**Beetle-shaped indoor toy drone**

**Who and why**
- For children from 8 who fly in living rooms. They want a creature, with legs, wings and lit eyes, that lifts off and levels itself.
- We are a toy maker with our own moulding halls, so a new toy should fill our presses rather than our purchase ledger.

**Volume and cost**
- 100,000 a year.
- Ex-works cost: US$7 without handset.

**Must work with**
- Our one-handed infrared handset: 38 kHz, climb and turn only, usable at 10 m.
- A 5 V USB lead with Micro-B plug. Recharge within 75 minutes.

**Flight**
- 3.7 V supply, 6 W average flight power.
- 0.09 h (5.4 minutes) of hovering per charge.
- Rotor speed at full throttle, with the supply at 3.7 V: 4,200 rpm, for noise and finger strikes.

**Size and mass**
- Standing, with everything that moves: within 280 × 280 × 100 mm.
- Take-off mass: 50 g at most.
- Ships in a carton 175 mm wide inside. The child completes the toy without tools.

**Use and abuse**
- Dry rooms, 5 to 35 °C.
- Falls of 1 m onto hard floors, and bumps into walls in level flight.
- A parent can change a broken rotor with a small screwdriver.
- A rotor held by hand or hair must not overheat anything.
- EN 71-1 and IEC 62115.

**Our shop and suppliers**
- In house: tool room, plastics moulding, vacuum forming, ultrasonic welding, pad printing, spraying, hand assembly lines.
- Nearby: board assembly, zinc casting, stamping, wire and spring works, turned parts, gear cutting, die cutting, foam and textile converters, and makers of small motors, cells and optoelectronics.

The designer's answer:

## What the toy has to lift

I budget 37 g, but the pieces add up to an estimated 45 to 46 g, 3 g of it for the hoop round the upper rotor. Lift and legs are therefore worked out for 46 g, or 0.45 N. The other cases are a 1 m fall, a blocked rotor and a level bump into a wall.

The handset sends only climb and turn, so the toy must level itself.

## Two big rotors, one above and one below

| Choice | Alternative | Why it loses |
|---|---|---|
| Two 140 mm rotors on one axis | Four 70 mm rotors | Same disc area (4 × 70² = 140²), but two more motors: 5 g and their cost. It also needs full attitude control |
| Weighted flybar | Tilt sensors and servos | More bought parts against the US$7 aim |
| One shaft up, one down | Concentric shafts, both rotors on top | Needs a hollow shaft and two different drives |
| Lying motors, crown gears | Standing motors, spur gears | Motor and shaft stand 16.5 + 6.3 = 22.8 mm high; the pod is 14 mm deep over its lying motors |

Cost decides the third row. One drive unit is built twice, the lower one upside down, so chassis, gear, shaft and coupling each need one tool. The price is a rotor near the floor.

## Turning the rotors at 4,200 rpm

The bought motor is 7 mm across, with 60,000 rpm free at 3.7 V and 1.0 ohm. It gives (3.7 − 0.1) V / 6,283 rad/s = 0.57 mN·m per ampere above its 0.1 A idle current. An 8-tooth pinion on a 56-tooth crown gear gives 7:1; I take 85% efficiency.

| Per rotor | Current | Torque |
|---|---|---|
| Hover, about 3,600 rpm | 1.01 A | 0.57 × 0.91 × 7 × 0.85 = 3.1 mN·m |
| Full throttle, 4,200 rpm | 1.3 A | 4.1 mN·m |
| Board's limit | 2.5 A | 8 mN·m |

The rotors' need of 3.1 mN·m in hover is an estimate. Thrust at full throttle is (4,200/3,600)² = 1.36 times hover.

One glass-filled PP chassis holds a motor and both bushes of its shaft, so the pod's shells don't set the mesh. At the limit the teeth carry 1.37 mN·m / 1.6 mm = 0.86 N and push the crown's rim away with about 0.3 N. Engagement is only 0.75 mm, so each spoke has a rib, 2 mm deep at the hub.

Lift, up to about 0.4 N a rotor, runs on a bush flange: 0.4 N / 6.3 mm² = 0.06 MPa at the gear's hub. The 8 mN·m reaction presses one motor's sleeve against a rib in the tray, 16.8 mm from the axis, with 0.48 N; the collars round the drive towers hold against it.

## Levelling without electronics

The upper rotor rocks on a 1 mm pin. The flybar rocks on another, 10 mm higher, and two links join them. The balls lie 7.8 mm from the bar's pin and 8.5 mm from the blades' pin, so 15° of bar gives about 14° of pitch. Shoulders on the rotor head stop the bar there.

Each 0.45 g weight pulls an estimated 4.7 N at 44 mm on a fresh cell, of which 4.7 × sin 15° = 1.2 N acts across the bar at its stop. If the links had to hold all of that, each would carry 2 × 1.2 × 44 / (2 × 7.8) = 6.8 N. That is an upper bound, since the bar's own swing balances most of it.

## Falling on its feet

Ring, struts and the pod's tray are one moulding, so the legs' load crosses no joint between socket and pod. Legs twist the ring; beside them it is a 4 mm deep channel with zigzag ribs.

The lower hub ends in a round nose 16 mm above the floor. The blades' lowest edge is about 2.5 mm higher, so when the legs give way in a hard, level landing the nose touches before the blades. The ring's edge stands about 4 mm outside the blade tips at its closest.

The finished toy is too wide for the carton. Wings and legs therefore push on: the wings over the ends of the middle and hind leg sockets, the legs into all six, and the middle and hind legs' pads keep the wings on.

## Materials and processes

At 100,000 a year every shaped plastic piece is moulded on our presses.

| Pieces | Material | Process and what it asks |
|---|---|---|
| Guard frame, pod top, hoop | Green PP | Moulded; tough in falls. Mostly 0.7 mm walls, 0.85 mm where the melt runs far in the top |
| Wings, legs, head | Black PP | Moulded, straight pull |
| Rotors | Orange PP | Moulded, both blades filled from the hub |
| Chassis | PP-GF30 | Moulded with one slide; keeps its grip on a warm motor |
| Crown gears, couplings, links, rotor head | Acetal | Moulded; the head's slanting pin hole is drilled |
| Pinions, yoke, flybar | PA6 | Moulded |
| Eye domes | Frosted PC | Moulded; spreads the lamp's light |
| Switch slider | ABS | Moulded |
| Shafts, hinge pins | Stainless steel 304 | Cut wire, the shafts also headed; knurled at press fits |
| Board, cell pad | FR4, foam | Etched and reflowed; die-cut |

Motors, bronze bushes, cell, lamps, receiver, switch, steel slugs and screws are bought.

## Power, light and leads

The cell holds 0.18 Ah and gives 30 × 0.18 = 5.4 A. The board chops each motor at 2.5 A, so two blocked rotors take 5 A; after 0.3 s of blockage it stops both. That firmware is still to be written.

It also sets the throttle, by chopping at 100 kHz with a diode across each motor. A coil of 1 ohm and an estimated 15 µH loses its current in some 15 µs, so the current keeps flowing through pauses of about 3 µs. Slow chopping would take 2.02 A × 3.7 V = 7.5 W in hover, 1.5 W too much.

The infrared receiver lies on the front strut and looks up through a window in the pod top. Motor leads loop inside the barrel ends. The eye leads run in troughs along the front strut and then along the ring, under an extension of the pod top.

## Putting it together, and mending it

1. Build both drives on the bench. Each coupling is pressed on against a 0.1 mm shim, which sets the end play. Peg the drives together.
2. Screw the head, with eyes and lamps, to the frame.
3. Fill the tray from above: cell, board, drives. The cell is plugged in before the board goes down, the other leads after.
4. Fit the pod top with six screws from below.
5. Slip on the lower rotor and the finished rotor head, with one cross screw each.
6. Lower the hoop over the upper rotor and fix it with four screws from below.

Nothing is pressed on a shaft once the pod is shut. A parent changes the lower rotor by its cross screw, and the upper one together with its head, whose screw is reached through the 20 mm gap between ring and hoop.

## Check against the brief

| Target | Verdict |
|---|---|
| 280 × 280 × 100 mm | Met: about 246 × 242 × 87 mm, flybar tilted to its stop |
| 175 mm carton | Met: about 152 mm without wings and legs |
| 50 g | To be weighed: an estimated 46 g with the hoop, 9 g over my own budget |
| 6 W | To be tested: in hover each motor needs 1.51 V back-EMF + 1.01 V = 2.52 V. With 0.4 V lost in its diode it is switched on for (2.52 + 0.4) / (3.7 + 0.4) = 71% of the time, and the toy takes (2 × 1.01 × 0.71 + 0.03) A × 3.7 V = 5.4 W |
| 5.4 minutes | To be tested: 0.18 Ah / 1.46 A = 7.4 minutes uses the whole cell |
| 4,200 rpm at 3.7 V | To be tested: each motor needs only 1.76 V back-EMF + 1.3 V = 3.06 V for it, so unless 0.64 V is lost on the way, the firmware must cap the throttle. A fresh cell gives about 4,650 |
| Recharge in 75 minutes from a Micro-B lead | To be tested: 180 mAh / 200 mA = 54 minutes, plus the final taper |
| 10 m range, self-levelling | To be tested |
| 1 m falls, level bumps | To be tested |
| Completed without tools | To be tested: the legs' pegs are 0.035 mm oversize and need an estimated 29 N push each; 0.06 mm would take 50 N, a lot for a child. The wings' holes are 0.09 mm tight on two sockets each, and their push is still to be calculated. An eight-year-old must be able to seat them, and the legs must still hold in the falls |
| Rotor change | Met: one screw each |
| 5 to 35 °C, blocked rotor, EN 71-1, IEC 62115 | To be tested |
| 100,000 a year | Not shown: 30 moulded pieces a toy make 3 million a year, for which cavities and press hours have to be planned |
| US$7 | Not costed; served by two motors, the doubled drive, no servos, and limbs fitted by the buyer |

The upper blades' tips turn about 20 mm above the ring, so it guards them only in level flight. Tilted, the toy could strike a face or hand with them, so a fixed hoop stands round them at their own height, about 2 mm outside the tips, on four posts screwed to the ring. The lower tips turn 6 to 10 mm below the ring's skirt and have no such hoop: a guard at their height has to be added, within the 4 g left. What fingers still reach from above or below must be tested, and so must how far a push bends the hoop toward the blades.

Weak spots still open:
- At the current limit the gears' contact ratio falls to an estimated 1.0. They need a deeper mesh or a stiffer rim.
- The centre of mass lies an estimated 1.3 to 1.5 mm ahead of the axis, so the toy may creep forward. Mass must move from the head toward the tail.
- The 1.1 mm necks of the link balls would see 70 MPa or more at the upper-bound load, and moist PA6 yields at some 45 MPa. Unless a closer sum brings the load well down, they must be thicker. They are tested first.

design.py (build123d, millimetres) builds the pieces and their assembly, and ends with product, the parts list, where each made piece names the folder of its shop programs. Its other words: bodies: what moves as one, the first standing still; joins: how the copies of a body hold; joints: a tree, each at 0 in the pose drawn; holds_by: the pair that keeps a setting, or hand, or load; stops: copies that meet at the end of a range; loops: pins that close a linkage; couples: gears, screws, belts and cables; cables: drawn only; order: each copy with the way it comes from, and how far; show: about six seconds of the product at work; yearly: how many are made in a year; spec: the ratings, loads, sizes and flows of such a product; drives: what moves each axis; balances: it walks, flies, swims or balances. Part 1 of 2:

FILE: design.py
"""Z is the rotor axis, the mandibles point to -y."""

import math
from functools import cache

from build123d import *


# ---------------------------------------------------------------- heights above the floor
SEAM_Z = 37.0  # pod seam, middle of the drive and underside of the guard ring's flange
PITCH_Z = 63.0  # pitch pin of the upper rotor
LINK_LENGTH = 10.0
FLYBAR_Z = PITCH_Z + LINK_LENGTH

# ---------------------------------------------------------------- pose and travel
UPPER_ANGLE, LOWER_ANGLE = 114, 87
FLYBAR_LEAD = 28  # the bar runs ahead of the blades
FLYBAR_ANGLE = UPPER_ANGLE - FLYBAR_LEAD
FLYBAR_TILT, PITCH_TILT = 15, 14

# ---------------------------------------------------------------- general
DRAFT = 1.0
SLOPE = math.tan(math.radians(DRAFT))
WALL = 0.7  # of frame, pod and cowls
PRESS, SOFT_PRESS, BUSH_PRESS = 0.05, 0.09, 0.035  # interference of press fits: usual, in PP on plastic, and of a bush in the glass-filled chassis
SCREW_D, SCREW_LENGTH, SCREW_PILOT, SCREW_CLEAR, SCREW_HEAD = 1.4, 5, 1.1, 1.7, 2.7
SCREW_BOSS = 3.0
PIN_D, PIN_LENGTH, PIN_KNURL, PIN_PLAY = 1.0, 8, 2.6, 0.15  # hinge pins, knurled in the middle

# ---------------------------------------------------------------- guard frame: right halves, corners as (x, y, radius)
RING_OUTSIDE = [(26.5, -74.2, 4), (66.6, -42.3, 30), (79.7, -2, 90), (68.3, 44, 20), (68.3, 50.2, 3), (61, 56.5, 8), (14, 76.6, 3), (6, 74.2, 4)]
RING_INSIDE = [(26, -67.4, 3), (61.3, -37.5, 27), (72.1, -2, 85), (65.8, 31, 20), (61.3, 44, 6), (60, 50.6, 3), (12.5, 71.6, 4), (6, 69.3, 12)]
RING_BEVEL = 0.3
SKIRT_DEPTH, LOW_SKIRT_DEPTH, SKIRT_DEEP_Y = 4.0, 3.0, (-50, 48)
RING_GUSSET = (55, -51)
TRUSS_END, TRUSS_PITCH = (70.5, 32), 5.8  # where the legs twist it, the ring is a channel with zigzag ribs
TAIL = [(7, 70.6, 6), (14.3, 75.3, 2), (6, 89.3, 3), (9.3, 96.6, 2.2), (44.5, 63.5), (63, 49.8, 0.6), (66, 51.6, 0.6), (11, 99.6, 4), (4.3, 95.2, 5), (2.9, 89.3, 5), (8.5, 77.6, 2), (5, 74.5, 3)]
SNOUT_OUTSIDE = [(13, -70.5, 1), (16.3, -95.5, 2), (9, -116.5, 0.6), (2.4, -116.5, 0.6), (0.9, -108.8, 0.8)]
SNOUT_INSIDE = [(9.8, -74.6, 3), (13, -95, 2), (6.7, -113, 0.5), (4.4, -113, 0.5), (2.2, -106, 2)]
TAIL_THICK, SNOUT_THICK = 1.6, 0.7
TAIL_BEND, SNOUT_BEND = (78, 35), (-83.5, 70)  # where each starts to sweep up, and its radius
STRUT_ANGLES = (30, 150, 270)
STRUT_WIDTH, STRUT_START = 14.5, 24
STRUT_DEPTHS = ((5.4, 3.9), (5.4, 3.9), (3.4, 2.9))  # of each strut's rails at the pod and at the ring
WINDOW_FIRST, WINDOW_PITCH, WINDOW_BASE, WINDOW_HEIGHT, WINDOW_CORNER = 41, 12, 14.4, 10, 0.9
STRUT_WINDOWS = (1, -1, -0.8)  # size of each strut's windows, and the side that the first points to
TONGUE_ENDS, TONGUE_WIDTH = (81.3, 81.3, 83), 8.5
SOCKET_D, PEG_D, PEG_FLAT, PEG_LENGTH = 4.4, 2.8, 1.0, 4.5
PEG_PRESS, PEG_PLAY, PEG_RIB, PEG_RIB_ANGLE = 0.035, 0.1, 0.4, 60  # a leg's peg is tight on its flat and two ribs, and clear between them
HEAD_SCREW = (23.5, -77.3)
BRACKET = [(16, -72), (21.5, -79.3, 2), (26.5, -79.3, 2), (28, -71)]
TROUGH_X, TROUGH_RIB = 4.1, 0.9  # ribs on the front strut part the eye leads from its windows
HOOP_R, HOOP_WIDTH, HOOP_HEIGHTS = 72.6, 3.5, (20.3, 24.8)  # round the upper blades' tips; heights from the ring's top
HOOP_SCREWS = (58.3, -45.5), (40.3, 62)  # a pair of each

# ---------------------------------------------------------------- wings: runs of points, smooth within a run
WING_THICK, WING_ROOT_X, SPAR_RISE = 0.9, 77.3, 0.6
WING_ROOT_Z = SEAM_Z - SKIRT_DEPTH
LEG_SEAT_Z = WING_ROOT_Z - WING_THICK - 0.15
WING_RISE = [(-30, 10), (30, 17), (90, 19)]  # y, and how high the outer edge stands there
WING_OUTSIDE = [
    [(72.5, -24.7), (86, -21.7), (96.7, -16)], [(106.8, -3)], [(106.8, 2)], [(114, 15), (119.5, 32), (121.6, 50), (120.7, 63), (119, 74.7)],
    [(113.5, 80.6)], [(112, 80.6)], [(104.5, 69.8), (96.3, 57)], [(97.6, 49), (96.5, 40.5)], [(92, 47.8)], [(83.7, 51)], [(82.2, 48.5)],
    [(82.3, 38), (80, 27), (76.3, 17.5)], [(72.5, 17.5)], [(70.6, 2), (69.6, -11), (67.6, -22)],
]
WING_WINDOWS = [
    [[(96, 4.3), (102, 2.7)], [(106, 7.5), (112, 18), (117, 33), (119, 50), (117, 68.5)], [(112, 73.8)], [(109.7, 71)], [(111.2, 55), (110, 41), (104.8, 25), (95.7, 9)]],
    [[(79, -11.3), (86, -6.3), (91.2, -0.3)], [(91.2, 5)], [(92.3, 5.5)], [(93.5, 2.7)], [(102.3, 0)], [(102.3, -3.3)], [(93, -13.3), (82, -18.7)], [(77.3, -19.3)]],
    [[(101, 59), (105, 65.5)], [(108, 65)], [(108.8, 55), (107.6, 41), (102.5, 25), (94, 10.3)], [(89, 7.7)], [(84, 10.7)], [(91, 22), (97.5, 35), (100.5, 46), (100.8, 55)]],
    [[(85.6, 46.3), (90, 45.6)], [(94.8, 35.5)], [(89, 23.5), (81.5, 11.5)], [(78.7, 10.8)], [(78.3, 17)], [(82.5, 28), (85, 38), (85.3, 43)]],
    [[(79.2, 7), (82, 9)], [(87.5, 6)], [(88.3, 0.5)], [(84, -3.6), (79.2, -6.7)]],
]
WING_SPAR = [[(79, -22.7), (86, -21.2), (96.4, -15.6)], [(106.3, -2.8)], [(106.3, 2.2)], [(113.6, 15.2), (119.1, 32), (121.2, 50), (120.3, 63), (118.7, 74)],
             [(117.6, 74)], [(119.1, 63), (120, 50), (117.9, 32.3), (112.6, 15.8), (105, 2.6)], [(105, -2.4)], [(95.6, -14.6)], [(85.7, -20), (79, -21.4)]]

# ---------------------------------------------------------------- legs: socket, heading, sections (along, across, height above the floor, width, depth of the keel), claw
CLAW_THICK, LEG_BACK, KEEL_WIDTH, LEG_PAD = 1.2, 0.7, 1.4, 2.4
LEGS = {
    "front": ((66.6, -33), -52,
              [(0, 0, 30.7, 3.4, 2.8), (5, -1.8, 30.6, 5.4, 3.3), (20, -6, 27.5, 5.6, 2.9), (21.5, -6.2, 27.1, 4.8, 2.9), (26.5, -6.8, 26.3, 5, 2.8), (27.7, -6.9, 25.9, 3.4, 2.8), (32, -5.3, 23.4, 4.4, 2.7),
               (43, -2.8, 15.1, 4.2, 2.2), (44.2, -2.6, 14.2, 2.6, 2.2), (54, -0.7, 6.8, 3.4, 1.5), (55.2, -0.5, 5.8, 1.9, 1.5), (61.3, 0.7, 1.1, 2, 0.9), (63, 0.9, 0.6, 1.8, 0.5)],
              [(60.7, -0.6, 0.4), (60.7, 2.1, 0.6), (63.5, 2.9, 3), (70.8, -0.6, 0.4), (70, -1.9, 0.4), (64, 0.2, 0.5), (66.6, -2.8, 0.4), (65.4, -3.9, 0.4)]),
    "middle": ((72.3, -16), -8,
               [(0, 0, 30.7, 3.4, 2.0), (5, -0.8, 30.6, 3.4, 2.3), (16.5, -1.2, 27.8, 3, 2.3), (19.5, -1.7, 27.2, 3.2, 2.3), (20.7, -2.4, 26.9, 2, 2.3), (22, -3, 26.3, 3.6, 2.3), (23.2, -3.3, 25.4, 3, 2.3),
                (24.6, -3.7, 23.9, 4.6, 2.3), (25.8, -3.9, 22.5, 1.9, 2.3), (38.2, -1.5, 8, 2, 2), (39.2, -1.3, 6.8, 1.6, 1.9), (44, -0.6, 1.3, 1.7, 1.1), (45.3, -0.4, 0.6, 1.4, 0.5)],
               [(43.7, -1.8, 0.4), (43.7, 0.5, 0.4), (46.8, 3.3, 2), (50.9, 3.3, 0.5), (50.9, 1.8, 0.5), (47.6, 1.8, 1), (45.6, -1, 0.5), (50.9, -1.3, 0.5), (50.9, -2.9, 0.5), (45.5, -2.7, 2)]),
    "hind": ((73.9, 0), 54,
             [(0, 0, 30.7, 3.4, 3.2), (5, -4.8, 30.6, 4.6, 4.2), (11, -8, 29.1, 3.2, 4.2), (16, -7.3, 28.3, 3.6, 4.1), (19, -5, 27.8, 4.4, 4), (30, 1.3, 25.5, 5.4, 3.6), (32, 1.6, 25.1, 3, 3.5), (34, 0.8, 24.1, 2.6, 3.5),
              (43.5, 0, 16.2, 6, 3), (44.7, 0.3, 15.2, 3, 2.9), (54, 1, 7.5, 5, 2.1), (55.5, 0.7, 6.2, 3, 1.9), (61.3, 0.6, 1.1, 3.8, 0.9), (62.6, 0.6, 0.6, 3, 0.5)],
             [(60.7, -1.7, 0.5), (60.7, 3.2, 0.8), (66.6, 5.4, 0.5), (67.2, 3.9, 0.5), (63, 1.2, 0.7), (71.6, -0.1, 0.5), (71.6, -1.7, 0.5), (64, -2.8, 3)]),
}

# ---------------------------------------------------------------- head: right half
HEAD_Z = SEAM_Z + WALL
JAW_THICK, JAW_RIB_RISE = 0.9, 0.4
JAW_SIDE = [(-79.5, 0), (-85, -2.9), (-118, -6.2), (-146, -12)]  # y, z of the underside
JAW_OUTSIDE = [
    [(0, -86.8), (13.5, -86.8)], [(14.3, -84.3)], [(18, -83.2), (23.5, -79.6)], [(31, -79.6)], [(33, -84)], [(40, -91.7), (48.5, -101), (55.5, -111), (57.6, -117), (55.3, -124.5), (46, -135), (37.3, -143)], [(35, -142.3)],
    [(40.6, -135), (41.4, -129.6)], [(34.3, -125)], [(34.7, -123.6)], [(45.5, -126)], [(49.4, -121.5), (49.3, -115.5), (46.8, -113)], [(32.8, -112.5)], [(32.6, -110.8)],
    [(39, -108.8), (41.2, -105)], [(36, -99.2), (30.5, -96.4)], [(16, -93.9)], [(11, -91.8), (8, -89.4)], [(0, -89.4)],
]
JAW_SLOTS = [
    [[(15.8, -88.3), (27, -88.3)], [(38.8, -97.3)], [(37.8, -98.4)], [(32.5, -94.2), (28, -92.5)], [(20, -92)], [(17.3, -90.8), (16, -89.5)]],
    [[(39.7, -98.1), (47.5, -106), (52.6, -113.3), (53.9, -117.9)], [(51.2, -118)], [(50, -112.7), (47.3, -110.2), (43.7, -108.3)], [(44.3, -105.3)], [(38.7, -99.2)]],
    [[(51.3, -119.2), (53.8, -119.2)], [(51.5, -125), (47, -130.3)], [(46.1, -129.4)], [(49.5, -125), (50.8, -121.5)]],
]
JAW_RIB = [[(31.3, -85.5), (39, -93.2), (47.6, -102), (54.4, -111.7), (56.3, -117), (54.2, -124), (45.3, -134.2), (38, -141)], [(37.3, -140.2)], [(44.4, -133.3), (53.2, -123.4), (55.1, -117), (53.4, -112.3), (46.7, -102.8), (38.1, -94.1), (30.3, -86.6)]]
COWL_PLAN = [(17.5, -84.4), (24, -79), (25.2, -74.6), (35.7, -62.4), (47.6, -59.8), (47.3, -66), (32.4, -84.4), (28, -87.8), (17.5, -87.8)]
COWL_FACETS = [((37.3, -73.2, 3.3), -36, 25), ((28.5, -70.8, 1.2), 139, 66), ((42, -61.1, 1), 102, 52), ((24, -83.5, 1.3), 243, 33)]  # a point, the way it faces, its slope; the first carries the eye
EYE_AT, EYE_HALF_LENGTH, EYE_HALF_WIDTH, EYE_SUNK = (36.2, -73.5), 6.3, 4.5, 1.3
BEZEL, BEZEL_SHIFT, BEZEL_WIDTH, BEZEL_RISE = (9.6, 6.0), 1.2, 1.1, 0.7
EYE_SPIGOT, LAMP_D, LAMP_BORE, LAMP_SEAT = 5.1, 3.0, 3.1, -3.2  # T-1 lamp, glued in; its seat under the eye's middle

# ---------------------------------------------------------------- pod
POD_R, POD_EDGE = 30, 2.4
BOX_WIDTH, BOX_END, BOX_CORNER = 45, 36.3, 2.6
BARREL_END, BARREL_WIDTH, BARREL_EDGE = 38.8, 12, 1.8
DISC_R, DISC_EDGE = 15.5, 1.6
SWITCH_WALL_X, SWITCH_BOSS_Y = -29, -18.3
DECK, BARREL_HEIGHT, DISC_HEIGHT = 5.5, 7.0, 9.5  # from the seam; the tray under it has the same deck and barrel
ROOF = 0.85  # where the melt runs far in the pod top: over barrels and disc, and along the cover's sides
VENT_X, VENT_LENGTH, VENT_WIDTH, VENT_PITCH = 25, 6, 1.0, 2.8
BOARD_SCREW, STRUT_SCREW, BAY_SCREW = (8.5, -24.5), (22.1, 12.75), (18.3, 31.8)  # a pair of each
SCREW_SEAT, BOARD_PROP = 2.1, (13.2, -8.2)  # the heads' seat under the seam; posts that grip the board's rear edge
PLUG_RIB = (25.6, -9.5)  # bears the board where the right motor's plug is pushed in
GRILLE_RADII, GRILLE_PITCH, GRILLE_BAR, GRILLE_ANGLES = (15.5, 26.5), 10, 1.2, (25, 35, 45, 55, 85)  # air inlets under the board
REAR_VENT, REAR_VENT_Y = (16, 2.8), 11
# the pod top runs on over the front strut and along the ring, and covers the eye leads
COVER_BAR = [(25, -73.8), (30.2, -67.8)]
COVER_RAMP, COVER_HEIGHT = (-28, -67), 2.2  # where the ramp leaves the deck and meets the bar; the bar's height
COVER_PEG, COVER_PEG_D, COVER_PEG_LENGTH = (18, -72.2), 1.6, 2.5

# ---------------------------------------------------------------- drive: two like units, one upside down; heights from the seam
MODULE, PINION_TEETH, GEAR_TEETH, PRESSURE_ANGLE, PINION_SHIFT, BACKLASH = 0.4, 8, 56, 20, 0.25, 0.12
RATIO = GEAR_TEETH / PINION_TEETH
PINION_TIP, PINION_ROOT, PINION_WIDTH, PINION_X = 2.1, 1.2, 3.0, 10.2
CROWN_INNER, CROWN_OUTER, CROWN_TIP, CROWN_ROOT = 11.1, 12.4, 1.35, 2.25  # radii; heights from the pinion's axis
GEAR_WEB, GEAR_HUB_D, GEAR_HOLES, GEAR_HOLE_D, GEAR_HOLE_R = 0.8, 3.4, 6, 6.0, 7.2
GEAR_RIB_THICK, GEAR_RIB_DEPTH, GEAR_RIB_END = 0.8, 2.0, 9.8  # under each spoke: its depth at the hub, and the radius where it runs out, short of the pinions
MOTOR_D, MOTOR_LENGTH, MOTOR_SHAFT_D, MOTOR_SHAFT_LENGTH = 7, 16.5, 0.8, 6.3  # 0716 coreless motor
MOTOR_X, MOTOR_OFFSET = 14.6, 0.75  # its front face; its axis
SLEEVE_WALL, SLEEVE_END = 0.85, 21
BRIDGE_Z, BRIDGE_THICK, BRIDGE_WIDTH, BRIDGE_PEG_X, BRIDGE_PEG_D = 4.4, 1.3, 3.6, 16.8, 1.5
TOWER_D, TOWER_END, TOWER_PLAY = 5.0, 12.6, 0.15  # its play in the shells' collars
BUSH_BORE, BUSH_D, BUSH_LENGTH, BUSH_FLANGE_D, BUSH_FLANGE = 1.5, 3, 2, 4, 0.4
END_PLAY = 0.1  # the coupling is pressed on against a shim of this thickness, before the unit goes into the pod
SHAFT_FOOT, SHAFT_HEAD, SHAFT_LENGTH = 0.3, (2.2, 0.5), 16.2
GEAR_SEAT_D, JOURNAL_D, TIP_D = 1.5, 1.46, 1.4  # seat and tip are knurled; the tip's crests pass through the bushes
GEAR_HUB_Z = (SHAFT_FOOT + SHAFT_HEAD[1], BRIDGE_Z - BUSH_FLANGE - END_PLAY / 2)
COUPLING_Z = TOWER_END + BUSH_FLANGE + END_PLAY / 2
COUPLING_D, COUPLING_FLANGE, COUPLING_BODY, COUPLING_LENGTH, COUPLING_TONGUE = 3.2, (4.2, 0.8), 4.4, 7.1, 2.0
COUPLING_PLAY, COUPLING_HOLE_Z = 0.06, 5.7  # in the socket of rotor head or lower rotor; the cross screw
SOCKET_Z = COUPLING_Z + COUPLING_FLANGE[1]  # where either socket bears on its coupling
CROSS_SCREW_Z = COUPLING_HOLE_Z - COUPLING_FLANGE[1]  # from that face

# ---------------------------------------------------------------- rotors and rotor head
BLADE = [(2, -4.5), (10, -5.3, 8), (70, -5.9, 2), (70.2, 5.8, 2), (26, 14.8, 6), (8, 5, 6), (2, 4.5)]
BLADE_THICK, BLADE_CURVE, BLADE_CREST = 0.75, 38, (-8, -0.1)  # the section is an arc of this radius, highest at this y, z
HUB_R, HUB_DEPTH, YOKE_SCREW = 5.3, 3, (5.3, 3.2)
LOWER_ROTOR_Z = SEAM_Z - BARREL_HEIGHT - 3.2  # top of the lower hub
LOWER_SOCKET_Z = SEAM_Z - SOCKET_Z - LOWER_ROTOR_Z
NOSE_D, NOSE_LENGTH = 5.6, 7.2  # the lower hub's round nose meets the floor before the blades can
YOKE_R, YOKE_HALF = 4.2, 1.2
MAST_D, MAST_TOP_D, MAST_ABOVE, SHOULDER_REACH = 4.9, 3.0, 13.6, 3.8
MAST_BELOW = PITCH_Z - SEAM_Z - SOCKET_Z
CROSS_SCREW_SEAT = 2.2  # from the axis
BALL_D, BALL_NECK, BALL_PLAY, BALL_AT = 2.2, 1.1, 0.1, (7.8, -5.5)  # along and across the flybar
LINK_THICK, LINK_EYE_D, LINK_WIDTH = 1.1, 4, 1.3
FLYBAR_R, FLYBAR_ROD, FLYBAR_HUB, FLYBAR_HALF = 44, 2.2, (9, 6.6), 1.2
WEIGHT_D, WEIGHT_TAIL, WEIGHT_NOSE, SLUG_D, SLUG_LENGTH, SLUG_SUNK = 5.2, 4.6, 5.4, 2.5, 6, 2

# ---------------------------------------------------------------- electrics
BOARD_THICK, BOARD_TOP = 0.6, -0.7  # from the seam
BOARD_OUTER, BOARD_INNER, BOARD_REAR, BOARD_SIDE, BOARD_EAR_Y, BOARD_HOLE = 28.7, 13.3, -5.8, 27.8, -17.1, 1.8
CELL, CELL_Y, PAD = (28, 17, 7), 26.4, (14, 8, 3)
PAD_SQUEEZE = 0.85  # by a land in the pod top
CELL_Z = WALL - DECK + CELL[2] / 2  # it lies on the tray's floor
SWITCH_FACE, SWITCH_Y, SWITCH_BODY, SWITCH_LEVER, SWITCH_TRAVEL = -27, -11.5, (2.6, 6.7, 1.4), (1.5, 1.3, 1.0), 1.5
SLIDER_KNOB, SLIDER_END_X = (4.6, 1.8), -30.3
POLE_PITCH = 2.5  # of the lamps
CHARGE_ANGLE, CHARGE_R, CHARGE_WINDOW = -50, 25.8, (8.6, -1.3, 2.5)  # USB Micro-B socket, its mouth at the pod's skin; the window's width, sill and top
RECEIVER, RECEIVER_LENS, RECEIVER_PITCH, RECEIVER_PINS_Y = (5, 7, 2.8), 4, 2.54, -26.3
PLUGS = {"cell": (20, -10.8), "left motor": (-19.3, -10.8), "right motor": (21.5, -10.8), "eyes": (0, -17.6)}


# ================================================================ sketch helpers
def polar(r, angle):
    return r * math.cos(math.radians(angle)), r * math.sin(math.radians(angle))


def turned(point, angle):
    c, s = polar(1, angle)
    return point[0] * c - point[1] * s, point[0] * s + point[1] * c


def both_sides(half):
    return half + [(-c[0], *c[1:]) for c in reversed(half)]


def box_corners(x0, y0, x1, y1, r=0):
    return [(x0, y0, r), (x1, y0, r), (x1, y1, r), (x0, y1, r)]


def outline(corners, inset=0.0, z=0.0):
    """A face at height z from corners (x, y, radius), drawn in by inset all round."""
    points = [Vector(c[0], c[1], z) for c in corners]
    hand = math.copysign(1, sum(a.cross(b).Z for a, b in zip(points, points[1:] + points[:1])))
    bends = []
    for k, (point, corner) in enumerate(zip(points, corners)):
        come, go = (point - points[k - 1]).normalized(), (points[(k + 1) % len(points)] - point).normalized()
        turn = math.atan2(come.cross(go).Z, come.dot(go))
        left = Vector(0, 0, 1).cross((come + go).normalized())
        point = point + left * (hand * inset / math.cos(turn / 2))
        r = corner[2] if len(corner) > 2 else 0
        r = r and max(r - inset * hand * math.copysign(1, turn), 0.1)
        reach = r * math.tan(abs(turn) / 2)
        bends.append((point - come * reach, point + left * math.copysign(r / math.cos(turn / 2) - r, turn), point + go * reach, r))
    edges = []
    for k, (start, middle, end, r) in enumerate(bends):
        edges.append(Edge.make_line(bends[k - 1][2], start))
        if r:
            edges.append(Edge.make_three_point_arc(start, middle, end))
    return Face(Wire(edges))


def flowing(runs, z=0.0):
    """A face from runs of points: each run goes on from the last, as a line or a smooth curve."""
    edges, at = [], None
    for run in runs + [[runs[0][0]]]:
        points = ([at] if at else []) + [Vector(x, y, z) for x, y in run]
        edges.append(Edge.make_line(*points) if len(points) == 2 else Edge.make_spline(points))
        at = points[-1]
    return Face(Wire(edges))


def drafted(corners, z0, z1, inset0=0.0, inset1=None):
    """A solid on an outline from z0 to z1, which narrows by the draft unless inset1 is given."""
    inset1 = inset0 + SLOPE * abs(z1 - z0) if inset1 is None else inset1
    return Solid.make_loft([outline(corners, inset0, z0).outer_wire(), outline(corners, inset1, z1).outer_wire()], ruled=True)


def upright(face, low=-40, high=40):
    return Solid.extrude(Pos(0, 0, low) * face, (0, 0, high - low))


def post(at, d, z0, z1, draft=DRAFT):
    """A round post or pin, d across at its free end z1, which widens by the draft toward z0."""
    plane = Plane((*at, z0), z_dir=(0, 0, z1 - z0))
    height = abs(z1 - z0)
    if not draft:
        return Solid.make_cylinder(d / 2, height, plane)
    return Solid.make_cone(d / 2 + height * math.tan(math.radians(draft)), d / 2, height, plane)


def spun(profile):
    """A solid of revolution about z from (r, z) corners."""
    return Solid.revolve(Plane.XZ * outline(profile), 360, Axis.Z)


def across_x(side_view, half=150):
    """A face drawn in (y, z), carried right across x."""
    return Solid.extrude(Plane.YZ.offset(-half) * side_view, (2 * half, 0, 0))


def rib(start, end, z0, z1, thick=WALL):
    """An upright rib between two points of the plan, from its root at z0 to its edge at z1."""
    run = Vector(*end) - Vector(*start)
    place = Location(start, math.degrees(math.atan2(run.Y, run.X)))
    return place * drafted(box_corners(0, -thick / 2, run.length, thick / 2), z0, z1, -SLOPE * abs(z1 - z0) / 2, 0)


def pair(at):
    return [at, (-at[0], at[1])]


def flat_peg(d, z, length):
    """A keyed taper peg that stands on z: d across at its root, with a flat on its -x side."""
    flat = Plane((-PEG_FLAT - (d - PEG_D) / 2, 0, z), z_dir=(1, 0, -SLOPE))
    return post((0, 0), d - 2 * SLOPE * length, z, z + length).split(flat)


# ================================================================ both halves of the pod
@cache
def shell_body(inset=0.0, disc=False):
    """One half of the pod as a solid from z = 0 up, or the room inside it."""
    roof = inset * ROOF / WALL if disc else inset
    deck, barrel = DECK - inset, BARREL_HEIGHT - roof
    floor = -1 if inset else 0
    with BuildPart() as drum:
        with BuildSketch(Plane.XY.offset(floor)):
            Circle(POD_R - inset)
            add(outline(box_corners(-BOX_WIDTH / 2, 10, BOX_WIDTH / 2, BOX_END, BOX_CORNER), inset))
            add(outline(box_corners(SWITCH_WALL_X, SWITCH_BOSS_Y, -15, -2, BOX_CORNER), inset))
        extrude(amount=deck - floor, taper=1.5 * DRAFT)
        fillet(drum.faces().sort_by(Axis.Z)[-1].edges(), POD_EDGE - inset)
    with BuildPart() as body:
        add(drum.part)
        side = [(-BARREL_WIDTH / 2 + inset, floor), (BARREL_WIDTH / 2 - inset, floor), (BARREL_WIDTH / 2 - inset - 0.2, barrel, BARREL_EDGE - inset), (-BARREL_WIDTH / 2 + inset + 0.2, barrel, BARREL_EDGE - inset)]
        add(across_x(outline(side)) & drafted(box_corners(-BARREL_END, -20, BARREL_END, 20), floor, 12, inset))
        if disc:
            add(spun([(0, 1), (DISC_R - inset + 0.3, 1), (DISC_R - inset, DISC_HEIGHT - roof, DISC_EDGE - inset), (0, DISC_HEIGHT - roof)]))
    return body.part


def tray_body(inset=0.0):
    return shell_body(inset).mirror(Plane.XY)


def pod_screws():
    return [*pair(BOARD_SCREW), *pair(STRUT_SCREW), *pair(BAY_SCREW)]


def hoop_screws():
    return [*pair(HOOP_SCREWS[0]), *pair(HOOP_SCREWS[1])]


def notch(x0, y0, x1, y1, depth):
    """A cut into a shell's rim, up or down from the seam, with the draft that a shut-off needs."""
    return drafted(box_corners(x0, y0, x1, y1), depth, -math.copysign(1, depth), 0, -(abs(depth) + 1) * math.tan(math.radians(3)))


def rim_notches(way):
    """For the slider and the charge socket, in the pod top (1) or the tray (-1)."""
    reach, (width, sill, top) = (SLIDER_KNOB[0] + SWITCH_TRAVEL) / 2 + 0.3, CHARGE_WINDOW
    return [notch(-32, SWITCH_Y - reach, -27.5, SWITCH_Y + reach, way * (SLIDER_KNOB[1] / 2 + 0.15)),
            notch(POD_R - 2, -width / 2, POD_R + 1, width / 2, top if way > 0 else sill).rotate(Axis.Z, CHARGE_ANGLE)]


def tower_collar(way, roof):
    """The collar in which a drive unit's tower stands, and its bore."""
    r = (TOWER_D + TOWER_PLAY) / 2
    collar = spun([(0, way * (roof - WALL / 2)), (r + WALL + 0.1, way * (roof - WALL / 2)), (r + WALL, way * (roof + 1), 0.3), (0, way * (roof + 1))])
    return collar, spun([(0, way * (roof - 1)), (r + 0.6, way * (roof - 1)), (r, way * (roof - 0.3)), (r, way * (roof + 2)), (0, way * (roof + 2))])


def drive_pads(way):
    """The two shells grip the drive between these, over the motors' sleeves."""
    return [rib((x, -2), (x, 2), way * (BARREL_HEIGHT - WALL / 2), way * (BRIDGE_Z + BRIDGE_THICK)) for x, _ in pair((BRIDGE_PEG_X - 1.5, 0))]


# ================================================================ guard frame
def under_frame(rise=0.0):
    """All that lies under the frame's sweep, lifted by rise: level in the middle, rising at tail and snout."""
    def bend(y, radius, angle):
        way, r = math.copysign(1, y), radius - rise
        return [(y + way * r * math.sin(a), radius - r * math.cos(a)) for a in (0, angle / 2, angle)]

    tail, snout = bend(*TAIL_BEND, math.radians(42)), bend(*SNOUT_BEND, math.radians(31))
    rest = [tail[2], (150, tail[2][1]), (150, -40), (-150, -40), (-150, snout[2][1]), snout[2]]
    return across_x(Face(Wire([Edge.make_line(snout[0], tail[0]), Edge.make_three_point_arc(*tail), *(Edge.make_line(a, b) for a, b in zip(rest, rest[1:])), Edge.make_three_point_arc(*snout[::-1])])))


def strut_windows(size):
    """The three triangular windows of a strut that runs along x."""
    cuts = []
    for k in range(3):
        x, way, reach = WINDOW_FIRST + k * WINDOW_PITCH, size * (-1) ** k, abs(size) * WINDOW_BASE / 2
        base, apex = -way * 4, way * (WINDOW_HEIGHT - 4)
        cuts.append(upright(outline([(x - reach, base, WINDOW_CORNER / 2), (x + reach, base, WINDOW_CORNER / 2), (x, apex, 2 * WINDOW_CORNER * abs(size))])))
    return cuts


def strut(angle, depths, windows, tongue_end):
    """A channel along x, deepest at the pod, with three windows and a tongue past the ring. The two that carry the legs have a rib under each bar between the windows."""
    half, inner, (deep, shallow) = STRUT_WIDTH / 2, STRUT_WIDTH / 2 - WALL, depths
    side_view = [(STRUT_START, 1), (90, 1), (90, -shallow), (70, -shallow), (40, -deep), (STRUT_START, -deep)]
    nodes = [(WINDOW_FIRST + k * WINDOW_PITCH, windows * (-1) ** k * (half - WALL / 2 - 0.1)) for k in range(-1, 4)]
    with BuildPart() as part:
        add(drafted(box_corners(STRUT_START, -half, 90, half), 0, -DECK - 1, 0, 0.06))
        add(drafted(box_corners(20, -inner, 95, inner), -WALL, -DECK - 1.1, 0.06, 0), mode=Mode.SUBTRACT)
        if abs(windows) == 1:
            add([rib(a, b, -WALL / 2, -DECK - 0.5) for a, b in zip(nodes, nodes[1:])])
        add(Solid.extrude(Plane.XZ.offset(-10) * outline(side_view), (0, -20, 0)), mode=Mode.INTERSECT)
        add(upright(outline(both_sides(RING_OUTSIDE), WALL / 2)).rotate(Axis.Z, -angle), mode=Mode.INTERSECT)
        add(upright(outline(box_corners(71, -TONGUE_WIDTH / 2, tongue_end, TONGUE_WIDTH / 2, 1)), -WALL, 0))
        add(strut_windows(windows), mode=Mode.SUBTRACT)
    return part.part.rotate(Axis.Z, angle)


def under_ring():
    """A skirt under the ring's outer edge. Beside the legs it is as wide as the flange, and cored out to a channel with zigzag ribs.."""
    outside, inside = both_sides(RING_OUTSIDE), both_sides(RING_INSIDE)
    outer, inner = outline(outside, WALL / 2).outer_wire(), outline(inside, -WALL / 2 - 0.1).outer_wire()
    along = lambda at: outer.param_at_point(outer.closest_points(Vector(*at))[0]) * outer.length

    def across(distance):
        at = outer.position_at(distance / outer.length)
        return tuple(inner.closest_points(at)[0])[:2], tuple(at)[:2]

    sockets = [along(sizes[0]) for sizes in LEGS.values()]
    starts, ends = [at + SOCKET_D / 2 - 0.3 for at in sockets], [at - SOCKET_D / 2 + 0.3 for at in sockets[1:]] + [along(TRUSS_END)]
    pockets = []
    for start, end in zip(starts, ends):
        count = round((end - start) / TRUSS_PITCH)
        stations = [across(start + (end - start) * k / count) for k in range(count + 1)]
        nodes = [stations[0][1], *(station[k % 2] for k, station in enumerate(stations)), stations[-1][1 - count % 2]]
        pockets += [drafted([(*node, WALL) for node in nodes[k:k + 3]], 0, -SKIRT_DEPTH - 0.1, WALL / 2 + 0.03, WALL / 2 - 0.01) for k in range(count + 1)]
    for at in sockets[1:]:
        (x, y), (out_x, out_y) = across(at)
        pockets.append(Location((x, y), math.degrees(math.atan2(out_y - y, out_x - x))) * drafted(box_corners(0.3, -1.55, 1.5, 1.55, 0.4), 0, -SKIRT_DEPTH - 0.1, 0.04, 0))
    (front, _), (rear, _) = across(sockets[0] - SOCKET_D / 2), across(ends[-1] + WALL / 2)
    channel = upright(outline([(front[0] - 3, front[1] + 1.5), (front[0] + 12, front[1] - 6), (90, 0), (rear[0] + 12, rear[1] + 7), (rear[0] - 3, rear[1] - 1.7), (50, 0)]))
    with BuildPart() as skirt:
        add(drafted(outside, 0, -SKIRT_DEPTH, 0, 0.04))
        add(drafted(outside, 0, -SKIRT_DEPTH, WALL + 0.04, WALL) - [channel, channel.mirror(Plane.YZ)], mode=Mode.SUBTRACT)
        add(drafted(inside, 0, -SKIRT_DEPTH, 0, -0.04), mode=Mode.SUBTRACT)
        add(pockets + [pocket.mirror(Plane.YZ) for pocket in pockets], mode=Mode.SUBTRACT)
        gusset = rib(*across(along(RING_GUSSET)), 0, 0.5 - LOW_SKIRT_DEPTH)
        add([gusset, gusset.mirror(Plane.YZ)])
        # away from the legs the skirt is lower
        (front_y, rear_y), low = SKIRT_DEEP_Y, -SKIRT_DEPTH - 0.1
        for y, way in ((front_y, -1), (rear_y, 1)):
            add(across_x(outline([(y, low), (y + 12 * way, -LOW_SKIRT_DEPTH), (90 * way, -LOW_SKIRT_DEPTH), (90 * way, low)])), mode=Mode.SUBTRACT)
    return skirt.part


def tray_fittings():
    """What stands inside the tray: screw wells, the board's posts, ribs under the switch and the right plug, the drive's pads and stops, the cell's stops, and a bulkhead that joins the rear struts.."""
    floor, under_board = WALL / 2 - DECK, BOARD_TOP - BOARD_THICK
    front, side = CELL_Y - CELL[1] / 2 - 0.55, CELL[0] / 2 + 0.55
    wells = [post(at, SCREW_HEAD + 0.4 + 2 * WALL, floor, under_board) for at in pod_screws()]
    posts = [post(at, 1.4, floor, under_board) for at in pair(BOARD_PROP)]
    ribs = [rib((-POD_R, front), (POD_R, front), -DECK, -0.1), rib((SWITCH_WALL_X, SWITCH_Y), (SWITCH_FACE + SWITCH_BODY[0] + 1, SWITCH_Y), -DECK, under_board),
            rib((POD_R, PLUG_RIB[1]), PLUG_RIB, -DECK, under_board)]
    for way in (1, -1):
        ribs.append(rib((way * side, CELL_Y), (way * side, CELL_Y + 3), floor, under_board - 1))
        ribs.append(rib((way * BRIDGE_PEG_X, MOTOR_D / 2 + SLEEVE_WALL + 0.15), (way * BRIDGE_PEG_X, BARREL_WIDTH / 2 + 0.5), -BARREL_HEIGHT, 0.9))
    return [*wells, *posts, *drive_pads(-1), *(solid & tray_body(WALL / 2) for solid in ribs)]


def grille():
    """Slots in the tray's floor.."""
    inner, outer = GRILLE_RADII
    slot = [(*polar(inner, -GRILLE_PITCH / 2), 1), (*polar(outer, -GRILLE_PITCH / 2), 1), (*polar(outer, GRILLE_PITCH / 2), 1), (*polar(inner, GRILLE_PITCH / 2), 1)]
    slot = upright(outline(slot, GRILLE_BAR / 2), -DECK - 1, WALL - DECK + 0.3)
    return [slot.rotate(Axis.Z, turn) for angle in GRILLE_ANGLES for turn in (-angle, 180 + angle)]


def leg_places():
    """Kind, side and place of each leg's socket."""
    return [(kind, side, Location((side * x, y, 0), heading if side > 0 else 180 - heading)) for kind, ((x, y), heading, _, _) in LEGS.items() for side in (1, -1)]


@cache
def make_guard_frame():
    """Ring, struts and the pod's tray in one, so that the legs' load has no joint to cross; z = 0 is the seam."""
    outside, inside = both_sides(RING_OUTSIDE), both_sides(RING_INSIDE)
    seat, skirt = LEG_SEAT_Z - SEAM_Z, under_ring()
    collar, bore = tower_collar(-1, BARREL_HEIGHT)
    with BuildPart() as tray:
        add([tray_body(), collar, *(strut(*sizes) for sizes in zip(STRUT_ANGLES, STRUT_DEPTHS, STRUT_WINDOWS, TONGUE_ENDS))])
        add([tray_body(WALL), bore, *rim_notches(-1), *grille()], mode=Mode.SUBTRACT)
        add(tray_fittings())
        add([post(at, SCREW_HEAD + 0.4, -DECK - 1, -SCREW_SEAT) for at in pod_screws()], mode=Mode.SUBTRACT)
        add([post(at, SCREW_CLEAR, -DECK, 0, 0) for at in pod_screws()], mode=Mode.SUBTRACT)
        # air inlets under the motors
        with BuildSketch(Plane.XY.offset(-DECK)):
            with GridLocations(2 * VENT_X + 4, VENT_PITCH, 2, 3):
                Rectangle(2 * VENT_LENGTH, 1.5 * VENT_WIDTH)
        extrude(amount=-3, mode=Mode.SUBTRACT)
        # and behind the gears
        with BuildSketch(Plane.XY.offset(-DECK - 1)):
            with Locations((0, REAR_VENT_Y)):
                with GridLocations(REAR_VENT[0] + 2, REAR_VENT[1] + GRILLE_BAR, 2, 2):
                    SlotOverall(*REAR_VENT)
        extrude(amount=1 + 2 * WALL, mode=Mode.SUBTRACT)
    with BuildPart() as frame:
        # ring: a bevelled flange with a skirt under its outer edge
        add(skirt)
        add(drafted(outside, 0, WALL, 0, RING_BEVEL) - drafted(inside, 0, WALL, 0, -RING_BEVEL / 2))
        # tail prongs and snout
        add(upright(outline(both_sides(TAIL))) & (under_frame(TAIL_THICK) - under_frame()))
        snout = upright(outline(both_sides(SNOUT_OUTSIDE))) - upright(outline(both_sides(SNOUT_INSIDE)))
        add((snout & (under_frame(SNOUT_THICK) - under_frame())) - upright(outline(both_sides(COVER_BAR), -0.05)))
        add(tray.part)
        # brackets for the head
        for side in (1, -1):
            add(upright(outline([(side * c[0], *c[1:]) for c in BRACKET]), 0, WALL))
        add([post(at, SCREW_CLEAR + 0.2, -1, 2, 0) for at in [*pair(HEAD_SCREW), *hoop_screws()]], mode=Mode.SUBTRACT)
        # troughs for the eye leads, and sockets for the cover's pegs
        add([rib((x, -POD_R - 1), (x, COVER_RAMP[1] + 1), -0.1, TROUGH_RIB) for x, _ in pair((TROUGH_X, 0))])
        add([post(at, COVER_PEG_D + 2 * WALL, 0.1, WALL - COVER_PEG_LENGTH) for at in pair(COVER_PEG)])
        add([post(at, COVER_PEG_D - SOFT_PRESS, -SKIRT_DEPTH, 1, 0) for at in pair(COVER_PEG)], mode=Mode.SUBTRACT)
        # leg sockets, whose ends carry the wings
        r = SOCKET_D / 2
        add([place * spun([(0, 0.1), (r + 0.07, 0.1), (r, -SKIRT_DEPTH), (r, seat + 0.3), (r - 0.15, seat), (0, seat)]) for _, _, place in leg_places()])
        add([place * flat_peg(PEG_D, seat, PEG_LENGTH + 0.2) for _, _, place in leg_places()], mode=Mode.SUBTRACT)
    return frame.part


# ================================================================ hoop
@cache
def make_hoop():
    """A lipped hoop round the upper blades' tips, on four posts; z = 0 is the face that rests on the ring."""
    (low, top), r = HOOP_HEIGHTS, HOOP_R
    with BuildPart() as hoop:
        add(spun([(r + 0.05, low), (r + 0.05 + WALL, low), (r + 0.1 + WALL, top - WALL), (r + HOOP_WIDTH, top - WALL, 0.3), (r + HOOP_WIDTH, top, 0.3), (r, top, 0.3)]))
        add([post(at, SCREW_BOSS, top - WALL / 2, 0, 0.5) for at in hoop_screws()])
        add([post(at, SCREW_PILOT, -1, SCREW_LENGTH - 0.3, 0) for at in hoop_screws()], mode=Mode.SUBTRACT)
    return hoop.part


# ================================================================ wings
def under_wing(level):
    """All that lies under the wing's cambered surface; level is its height at the root."""
    sections = []
    for y, rise in WING_RISE:
        line = [Vector(WING_ROOT_X + x, y, level + rise * part) for x, part in ((0, 0), (4, 0.06), (12, 0.34), (24, 0.75), (38, 0.99), (50, 0.95))]
        rest = [line[-1], Vector(140, y, line[-1].Z), Vector(140, y, -40), Vector(50, y, -40), Vector(50, y, level), line[0]]
        camber = Edge.make_spline(line, [Vector(4, 0, 0), Vector(4, 0, -0.5)], parameters=[0, 1, 3, 6, 9.5, 12.5], scale=False)
        sections.append(Wire([camber, *(Edge.make_line(a, b) for a, b in zip(rest, rest[1:]))]))
    return Solid.make_loft(sections)


@cache
def make_right_wing():
    """z = 0 is the top of the root, which lies under the ring's skirt."""
    with BuildPart() as wing:
        with BuildSketch() as plan:
            add(flowing(WING_OUTSIDE))
            for window in WING_WINDOWS:
                add(flowing(window), mode=Mode.SUBTRACT)
            with Locations(LEGS["middle"][0], LEGS["hind"][0]):
                Circle(SOCKET_D / 2 + 1)
                Circle((SOCKET_D - SOFT_PRESS) / 2, mode=Mode.SUBTRACT)
        extrude(plan.sketch, amount=30, both=True)
        add(under_wing(0), mode=Mode.INTERSECT)
        add(upright(flowing(WING_SPAR)) & under_wing(SPAR_RISE))
        add(under_wing(-WING_THICK), mode=Mode.SUBTRACT)
    return wing.part


def make_left_wing():
    with BuildPart() as wing:
        add(make_right_wing())
        mirror(about=Plane.YZ, mode=Mode.REPLACE)
    return wing.part


# ================================================================ legs
def leg_section(width, depth):
    """A low round back over a keel."""
    half = width / 2
    keel, flank = min(KEEL_WIDTH / 2, 0.8 * half), min(0.8, depth / 2)
    under = [(half, 0), (0.97 * half, -flank), (keel, -flank / 4), (keel, -flank), (0.9 * keel, -depth), (0.9 * keel, -depth), (0, -depth)]
    back = Edge.make_bezier((-half, 0), (-half, LEG_BACK * 4 / 3), (half, LEG_BACK * 4 / 3), (half, 0))
    return Face(Wire([back, Edge.make_bezier(*under), Edge.make_bezier(*[(-y, z) for y, z in reversed(under)])]))


def leg_peg():
    """Grips on three lands only."""
    tip = LEG_SEAT_Z + PEG_LENGTH
    core = post((0, 0), PEG_D - PEG_PLAY - 2 * SLOPE * PEG_LENGTH, LEG_SEAT_Z, tip)
    ribs = [rib((0, 0), polar(PEG_D, way * PEG_RIB_ANGLE), LEG_SEAT_Z, tip, PEG_RIB) for way in (1, -1)]
    with BuildPart() as peg:
        add(flat_peg(PEG_D + PEG_PRESS, LEG_SEAT_Z, PEG_LENGTH))
        chamfer(peg.faces().sort_by(Axis.Z)[-1].edges(), 0.3)
        add(core + ribs, mode=Mode.INTERSECT)
    return peg.part


@cache
def leg(kind, side):
    """A jointed leg along x, with its origin on the floor under the peg."""
    _, _, rows, claw = LEGS[kind]
    with BuildPart() as part:
        add(Solid.make_loft([(Plane.YZ.offset(x) * Pos(y, z) * leg_section(width, depth)).outer_wire() for x, y, z, width, depth in rows], ruled=True))
        add(upright(outline(claw), 0, CLAW_THICK))
        add(post((0, 0), SOCKET_D + 0.4, LEG_SEAT_Z - LEG_PAD, LEG_SEAT_Z, 0))
        add(leg_peg())
        if side < 0:
            mirror(about=Plane.XZ, mode=Mode.REPLACE)
    return part.part


def make_right_front_leg():
    return leg("front", 1)


def make_left_front_leg():
    return leg("front", -1)


def make_right_middle_leg():
    return leg("middle", 1)


def make_left_middle_leg():
    return leg("middle", -1)


def make_right_hind_leg():
    return leg("hind", 1)


def make_left_hind_leg():
    return leg("hind", -1)


# ================================================================ head and eyes
def under_jaw(rise=0.0):
    """All that lies under the head's underside, lifted by rise."""
    line = [(y, z + rise) for y, z in JAW_SIDE]
    rest = [line[3], (-170, line[3][1]), (-170, -40), (-30, -40), (-30, rise), line[0], line[1]]
    return across_x(Face(Wire([Edge.make_three_point_arc(*line[1:]), *(Edge.make_line(a, b) for a, b in zip(rest, rest[1:]))])))


def facet(point, facing, slope):
    """A plane that falls by slope toward facing; its x runs level."""
    return Plane(point, x_dir=(*polar(1, facing + 90), 0), z_dir=(*polar(math.sin(math.radians(slope)), facing), math.cos(math.radians(slope))))


def eye_plane():
    face = facet(*COWL_FACETS[0])
    z = face.origin.Z - ((EYE_AT[0] - face.origin.X) * face.z_dir.X + (EYE_AT[1] - face.origin.Y) * face.z_dir.Y) / face.z_dir.Z
    return facet((*EYE_AT, z), *COWL_FACETS[0][1:])


def cowl(inset=0.0):
    """The faceted hood round the right eye, or the room inside it."""
    with BuildPart() as hood:
        add(drafted(COWL_PLAN, -6, 10, inset - 0.1))
        for face in COWL_FACETS:
            split(bisect_by=facet(*face).offset(-inset), keep=Keep.BOTTOM)
    return hood.part


def lead_notch():
    """Where the eye leads pass from under the cover into the right cowl.."""
    middle = [(a + b) / 2 for a, b in zip(*COVER_BAR)]
    return Location(middle, COWL_FACETS[1][1]) * notch(-2.2, -1.3, 0.3, 1.3, 0.85)


@cache
def make_head():
    """z = 0 is the face that rests on the ring and its brackets."""
    eye = eye_plane()
    with BuildPart() as head:
        with BuildSketch() as plan:
            add(flowing(JAW_OUTSIDE))
            for slot in JAW_SLOTS:
                add(flowing(slot), mode=Mode.SUBTRACT)
        extrude(plan.sketch, amount=30, both=True)
        add(under_jaw(JAW_THICK), mode=Mode.INTERSECT)
        add(upright(flowing(JAW_RIB)) & under_jaw(JAW_THICK + JAW_RIB_RISE))
        add(cowl())
        # brow round the eye
        brow = eye.offset(BEZEL_RISE) * Pos(0, BEZEL_SHIFT)
        ring = brow * (Face(Wire.make_ellipse(*BEZEL)) - Face(Wire.make_ellipse(BEZEL[0] - BEZEL_WIDTH, BEZEL[1] - BEZEL_WIDTH)) - outline(box_corners(-12, -12, 12, -BEZEL[1] / 2)))
        add(Solid.extrude(ring.face(), (0, 0, -8)) & drafted(COWL_PLAN, -6, 10, 0.15))
        add(cowl(WALL), mode=Mode.SUBTRACT)
        # collar for the eye's spigot, and the lug for the screw
        add(post(EYE_AT, EYE_SPIGOT + 2 * WALL, 8, 0, 0.6) & cowl(WALL / 2))
        add(post(EYE_AT, EYE_SPIGOT - SOFT_PRESS, -1, 10, 0), mode=Mode.SUBTRACT)
        add(post(HEAD_SCREW, SCREW_BOSS, 0, SCREW_LENGTH + 0.5))
        fillet(head.edges().filter_by(GeomType.CIRCLE).sort_by_distance((*HEAD_SCREW, 9))[0], 0.7)
        add(post(HEAD_SCREW, SCREW_PILOT, -1, SCREW_LENGTH - 0.3, 0), mode=Mode.SUBTRACT)
        add(lead_notch(), mode=Mode.SUBTRACT)
        add(under_jaw(), mode=Mode.SUBTRACT)
        mirror(about=Plane.YZ)
    return head.part


def eye_base():
    return facet((0, 0, 0), -90, COWL_FACETS[0][2])


@cache
def make_eye():
    """An oval dome on a sloping base, with an upright spigot that takes the lamp."""
    with BuildPart() as dome:
        with BuildSketch(eye_base().offset(-EYE_SUNK)):
            Ellipse(EYE_HALF_LENGTH, EYE_HALF_WIDTH)
            split(bisect_by=Plane.XZ)
        revolve(axis=Axis(eye_base().offset(-EYE_SUNK).origin, (1, 0, 0)))
        split(bisect_by=eye_base())
        add(spun([(0, 1.4), (EYE_SPIGOT / 2, 1.4), (EYE_SPIGOT / 2, LAMP_SEAT + 0.3), (EYE_SPIGOT / 2 - 0.2, LAMP_SEAT), (0, LAMP_SEAT)]) - (eye_base().offset(0.2) * Solid.make_cylinder(9, 9)))
        add(spun([(0, LAMP_SEAT - 1), (LAMP_BORE / 2, LAMP_SEAT - 1), (LAMP_BORE / 2, LAMP_SEAT + 4.5, 1.2), (0, LAMP_SEAT + 4.5)]), mode=Mode.SUBTRACT)
    return dome.part


# ================================================================ pod top
def cover_body(inset=0.0):
    """The cover over the front strut and the ring's front as a solid, or the room inside it, which is open toward both cowls."""
    (deck_y, bar_y), half = COVER_RAMP, STRUT_WIDTH / 2
    low, rear = -1 if inset else 0, COVER_BAR[1][1]
    ramp = [(deck_y + 3, low), (deck_y + 3, DECK - inset), (deck_y, DECK - inset), (bar_y, COVER_HEIGHT - inset), (rear - 2, COVER_HEIGHT - inset), (rear - 2, low)]
    bar = [(x + 4 * inset, y) for x, y in COVER_BAR]
    with BuildPart() as cover:
        add(across_x(outline(ramp)) & drafted(box_corners(-half, -80, half, -20), low, DECK + 1, inset * ROOF / WALL + SLOPE * low))
        add(drafted(both_sides(bar), low, COVER_HEIGHT - inset, inset + SLOPE * low))
    return cover.part


def ring_seat():
    """The room that the ring's flange takes under the cover."""
    return upright(outline(box_corners(-40, -80, 40, RING_INSIDE[0][1] + 0.15)), -2, WALL)


@cache
def make_pod_top():
    """z = 0 is the seam."""
    ceiling = DECK - WALL / 2
    collar, bore = tower_collar(1, DISC_HEIGHT)
    with BuildPart() as top:
        add([shell_body(disc=True), collar, cover_body()])
        add([shell_body(WALL, disc=True), bore, cover_body(WALL), ring_seat(), *rim_notches(1)], mode=Mode.SUBTRACT)
        add([window.rotate(Axis.Z, STRUT_ANGLES[2]) for window in strut_windows(STRUT_WINDOWS[2])], mode=Mode.SUBTRACT)
        # cooling slots over the motors
        with BuildSketch(Plane.XY.offset(DECK)):
            with GridLocations(2 * VENT_X, VENT_PITCH, 2, 2):
                Rectangle(VENT_LENGTH, VENT_WIDTH)
        extrude(amount=3, mode=Mode.SUBTRACT)
        # screw bosses, of which the front pair clamps the board; the board's posts, the drive's pads, the land for the cell's pad, the motors' stops and the cover's pegs
        add([post(at, SCREW_BOSS - 0.2, ceiling, BOARD_TOP - BOARD_THICK * (at not in pair(BOARD_SCREW))) for at in pod_screws()])
        add([post(at, SCREW_PILOT, -2, DECK - WALL - 0.3, 0) for at in pod_screws()], mode=Mode.SUBTRACT)
        add([post(at, 1.2, BARREL_HEIGHT, BOARD_TOP) & shell_body(WALL / 2, disc=True) for at in pair(BOARD_PROP)])
        add(drive_pads(1))
        add(Pos(0, CELL_Y) * drafted(box_corners(-PAD[0] / 2, -PAD[1] / 2, PAD[0] / 2, PAD[1] / 2, 2), ceiling, CELL_Z + CELL[2] / 2 + PAD[2] - PAD_SQUEEZE, -1, -0.2))
        for side in (1, -1):
            x = side * (MOTOR_X + MOTOR_LENGTH + 0.15 + WALL / 2)
            add(rib((x, -2), (x, 2), BARREL_HEIGHT - WALL / 2, side * MOTOR_OFFSET + MOTOR_D / 4))
        r, tip = COVER_PEG_D / 2, WALL - COVER_PEG_LENGTH
        with Locations(pair(COVER_PEG)):
            add(spun([(0, tip), (r - 0.3, tip), (r, tip + 0.3), (r, COVER_HEIGHT - WALL / 2), (0, COVER_HEIGHT - WALL / 2)]))
    return top.part

# ================================================================ drive units
def motor_axis():
    return Plane((0, 0, MOTOR_OFFSET), z_dir=(1, 0, 0))


@cache
def make_chassis():
    """One moulding holds a motor and both bushes of its shaft, and so sets the mesh. Its bridge spans the gear and is pegged to the other chassis; z = 0 is the seam."""
    sleeve, front, back = MOTOR_D / 2 + SLEEVE_WALL, MOTOR_X - SLEEVE_WALL, BRIDGE_Z + BRIDGE_THICK
    half, end, tower = BRIDGE_WIDTH / 2, BRIDGE_PEG_X + BRIDGE_WIDTH / 2, TOWER_D / 2
    bore, seat, peg = (MOTOR_D - PRESS) / 2, (BUSH_D - BUSH_PRESS) / 2, BRIDGE_PEG_D / 2
    with BuildPart() as chassis:
        add(upright(outline(both_sides([(1.5, -tower - 0.1, 3), (8, -half, 8), (end, -half, 1.5), (end, half, 1.5), (8, half, 8), (1.5, tower + 0.1, 3)])), BRIDGE_Z, back))
        add(spun([(0, back - 0.1), (tower, back - 0.1), (tower, DISC_HEIGHT + 1), (tower - 0.2, TOWER_END), (0, TOWER_END)]))
        add(motor_axis() * spun([(0, front), (sleeve, front), (sleeve, SLEEVE_END), (0, SLEEVE_END)]))
        add(post((BRIDGE_PEG_X, 0), BRIDGE_WIDTH - 0.4, -2.5, -BRIDGE_Z))
        add(Pos(BRIDGE_PEG_X, 0) * spun([(0, -BRIDGE_Z), (peg, -BRIDGE_Z), (peg, 0.3 - back), (peg - 0.25, -back), (0, -back)]))
        add(post((-BRIDGE_PEG_X, 0), BRIDGE_PEG_D - PRESS, BRIDGE_Z - 1, back + 1, 0), mode=Mode.SUBTRACT)
        add(post((0, 0), 2 * seat, BRIDGE_Z - 1, TOWER_END + 1, 0), mode=Mode.SUBTRACT)
        add(motor_axis() * spun([(0, front - 1), (PINION_TIP + 0.3, front - 1), (PINION_TIP + 0.3, MOTOR_X), (bore, MOTOR_X), (bore, SLEEVE_END - 0.4), (bore + 0.25, SLEEVE_END + 0.1), (0, SLEEVE_END + 0.1)]), mode=Mode.SUBTRACT)
    return chassis.part


PITCH_R = MODULE * PINION_TEETH / 2
BASE_R = PITCH_R * math.cos(math.radians(PRESSURE_ANGLE))


def pinion_half_tooth(r):
    """Half the angle that a pinion tooth fills at radius r."""
    involute = lambda a: math.tan(a) - a
    pressure = math.radians(PRESSURE_ANGLE)
    return (math.pi / 2 + 2 * PINION_SHIFT * math.tan(pressure)) / PINION_TEETH + involute(pressure) - involute(math.acos(min(BASE_R / r, 1)))


@cache
def make_pinion():
    at = lambda r, turn, way: Vector(*polar(r, turn + way * math.degrees(pinion_half_tooth(r))))
    flank = [BASE_R + (PINION_TIP - BASE_R) * part for part in (0, 0.15, 0.4, 0.7, 1)]
    step, edges = 360 / PINION_TEETH, []
    for turn in (k * step for k in range(PINION_TEETH)):
        edges += [Edge.make_line(at(PINION_ROOT, turn, -1), at(BASE_R, turn, -1)), Edge.make_spline([at(r, turn, -1) for r in flank]), Edge.make_line(at(PINION_TIP, turn, -1), at(PINION_TIP, turn, 1)),
                  Edge.make_spline([at(r, turn, 1) for r in flank[::-1]]), Edge.make_line(at(BASE_R, turn, 1), at(PINION_ROOT, turn, 1)), Edge.make_line(at(PINION_ROOT, turn, 1), at(PINION_ROOT, turn + step, -1))]
    with BuildPart() as pinion:
        extrude(Face(Wire(edges)), amount=PINION_WIDTH, dir=(0, 0, 1))
        add(post((0, 0), MOTOR_SHAFT_D - PRESS, -1, PINION_WIDTH + 1, 0), mode=Mode.SUBTRACT)
    return pinion.part


def crown_section(radius):
    """A crown tooth at one radius: the rack that the pinion rolls on there."""
    rolling = radius / RATIO
    lean = math.tan(math.acos(BASE_R / rolling))
    half = math.pi * radius / GEAR_TEETH - rolling * pinion_half_tooth(rolling) - BACKLASH / 2
    tip, root = half + (CROWN_TIP - rolling) * lean, half + (CROWN_ROOT + 0.05 - rolling) * lean
    return Wire.make_polygon([(radius, -tip, CROWN_TIP), (radius, tip, CROWN_TIP), (radius, root, CROWN_ROOT + 0.05), (radius, -root, CROWN_ROOT + 0.05)])
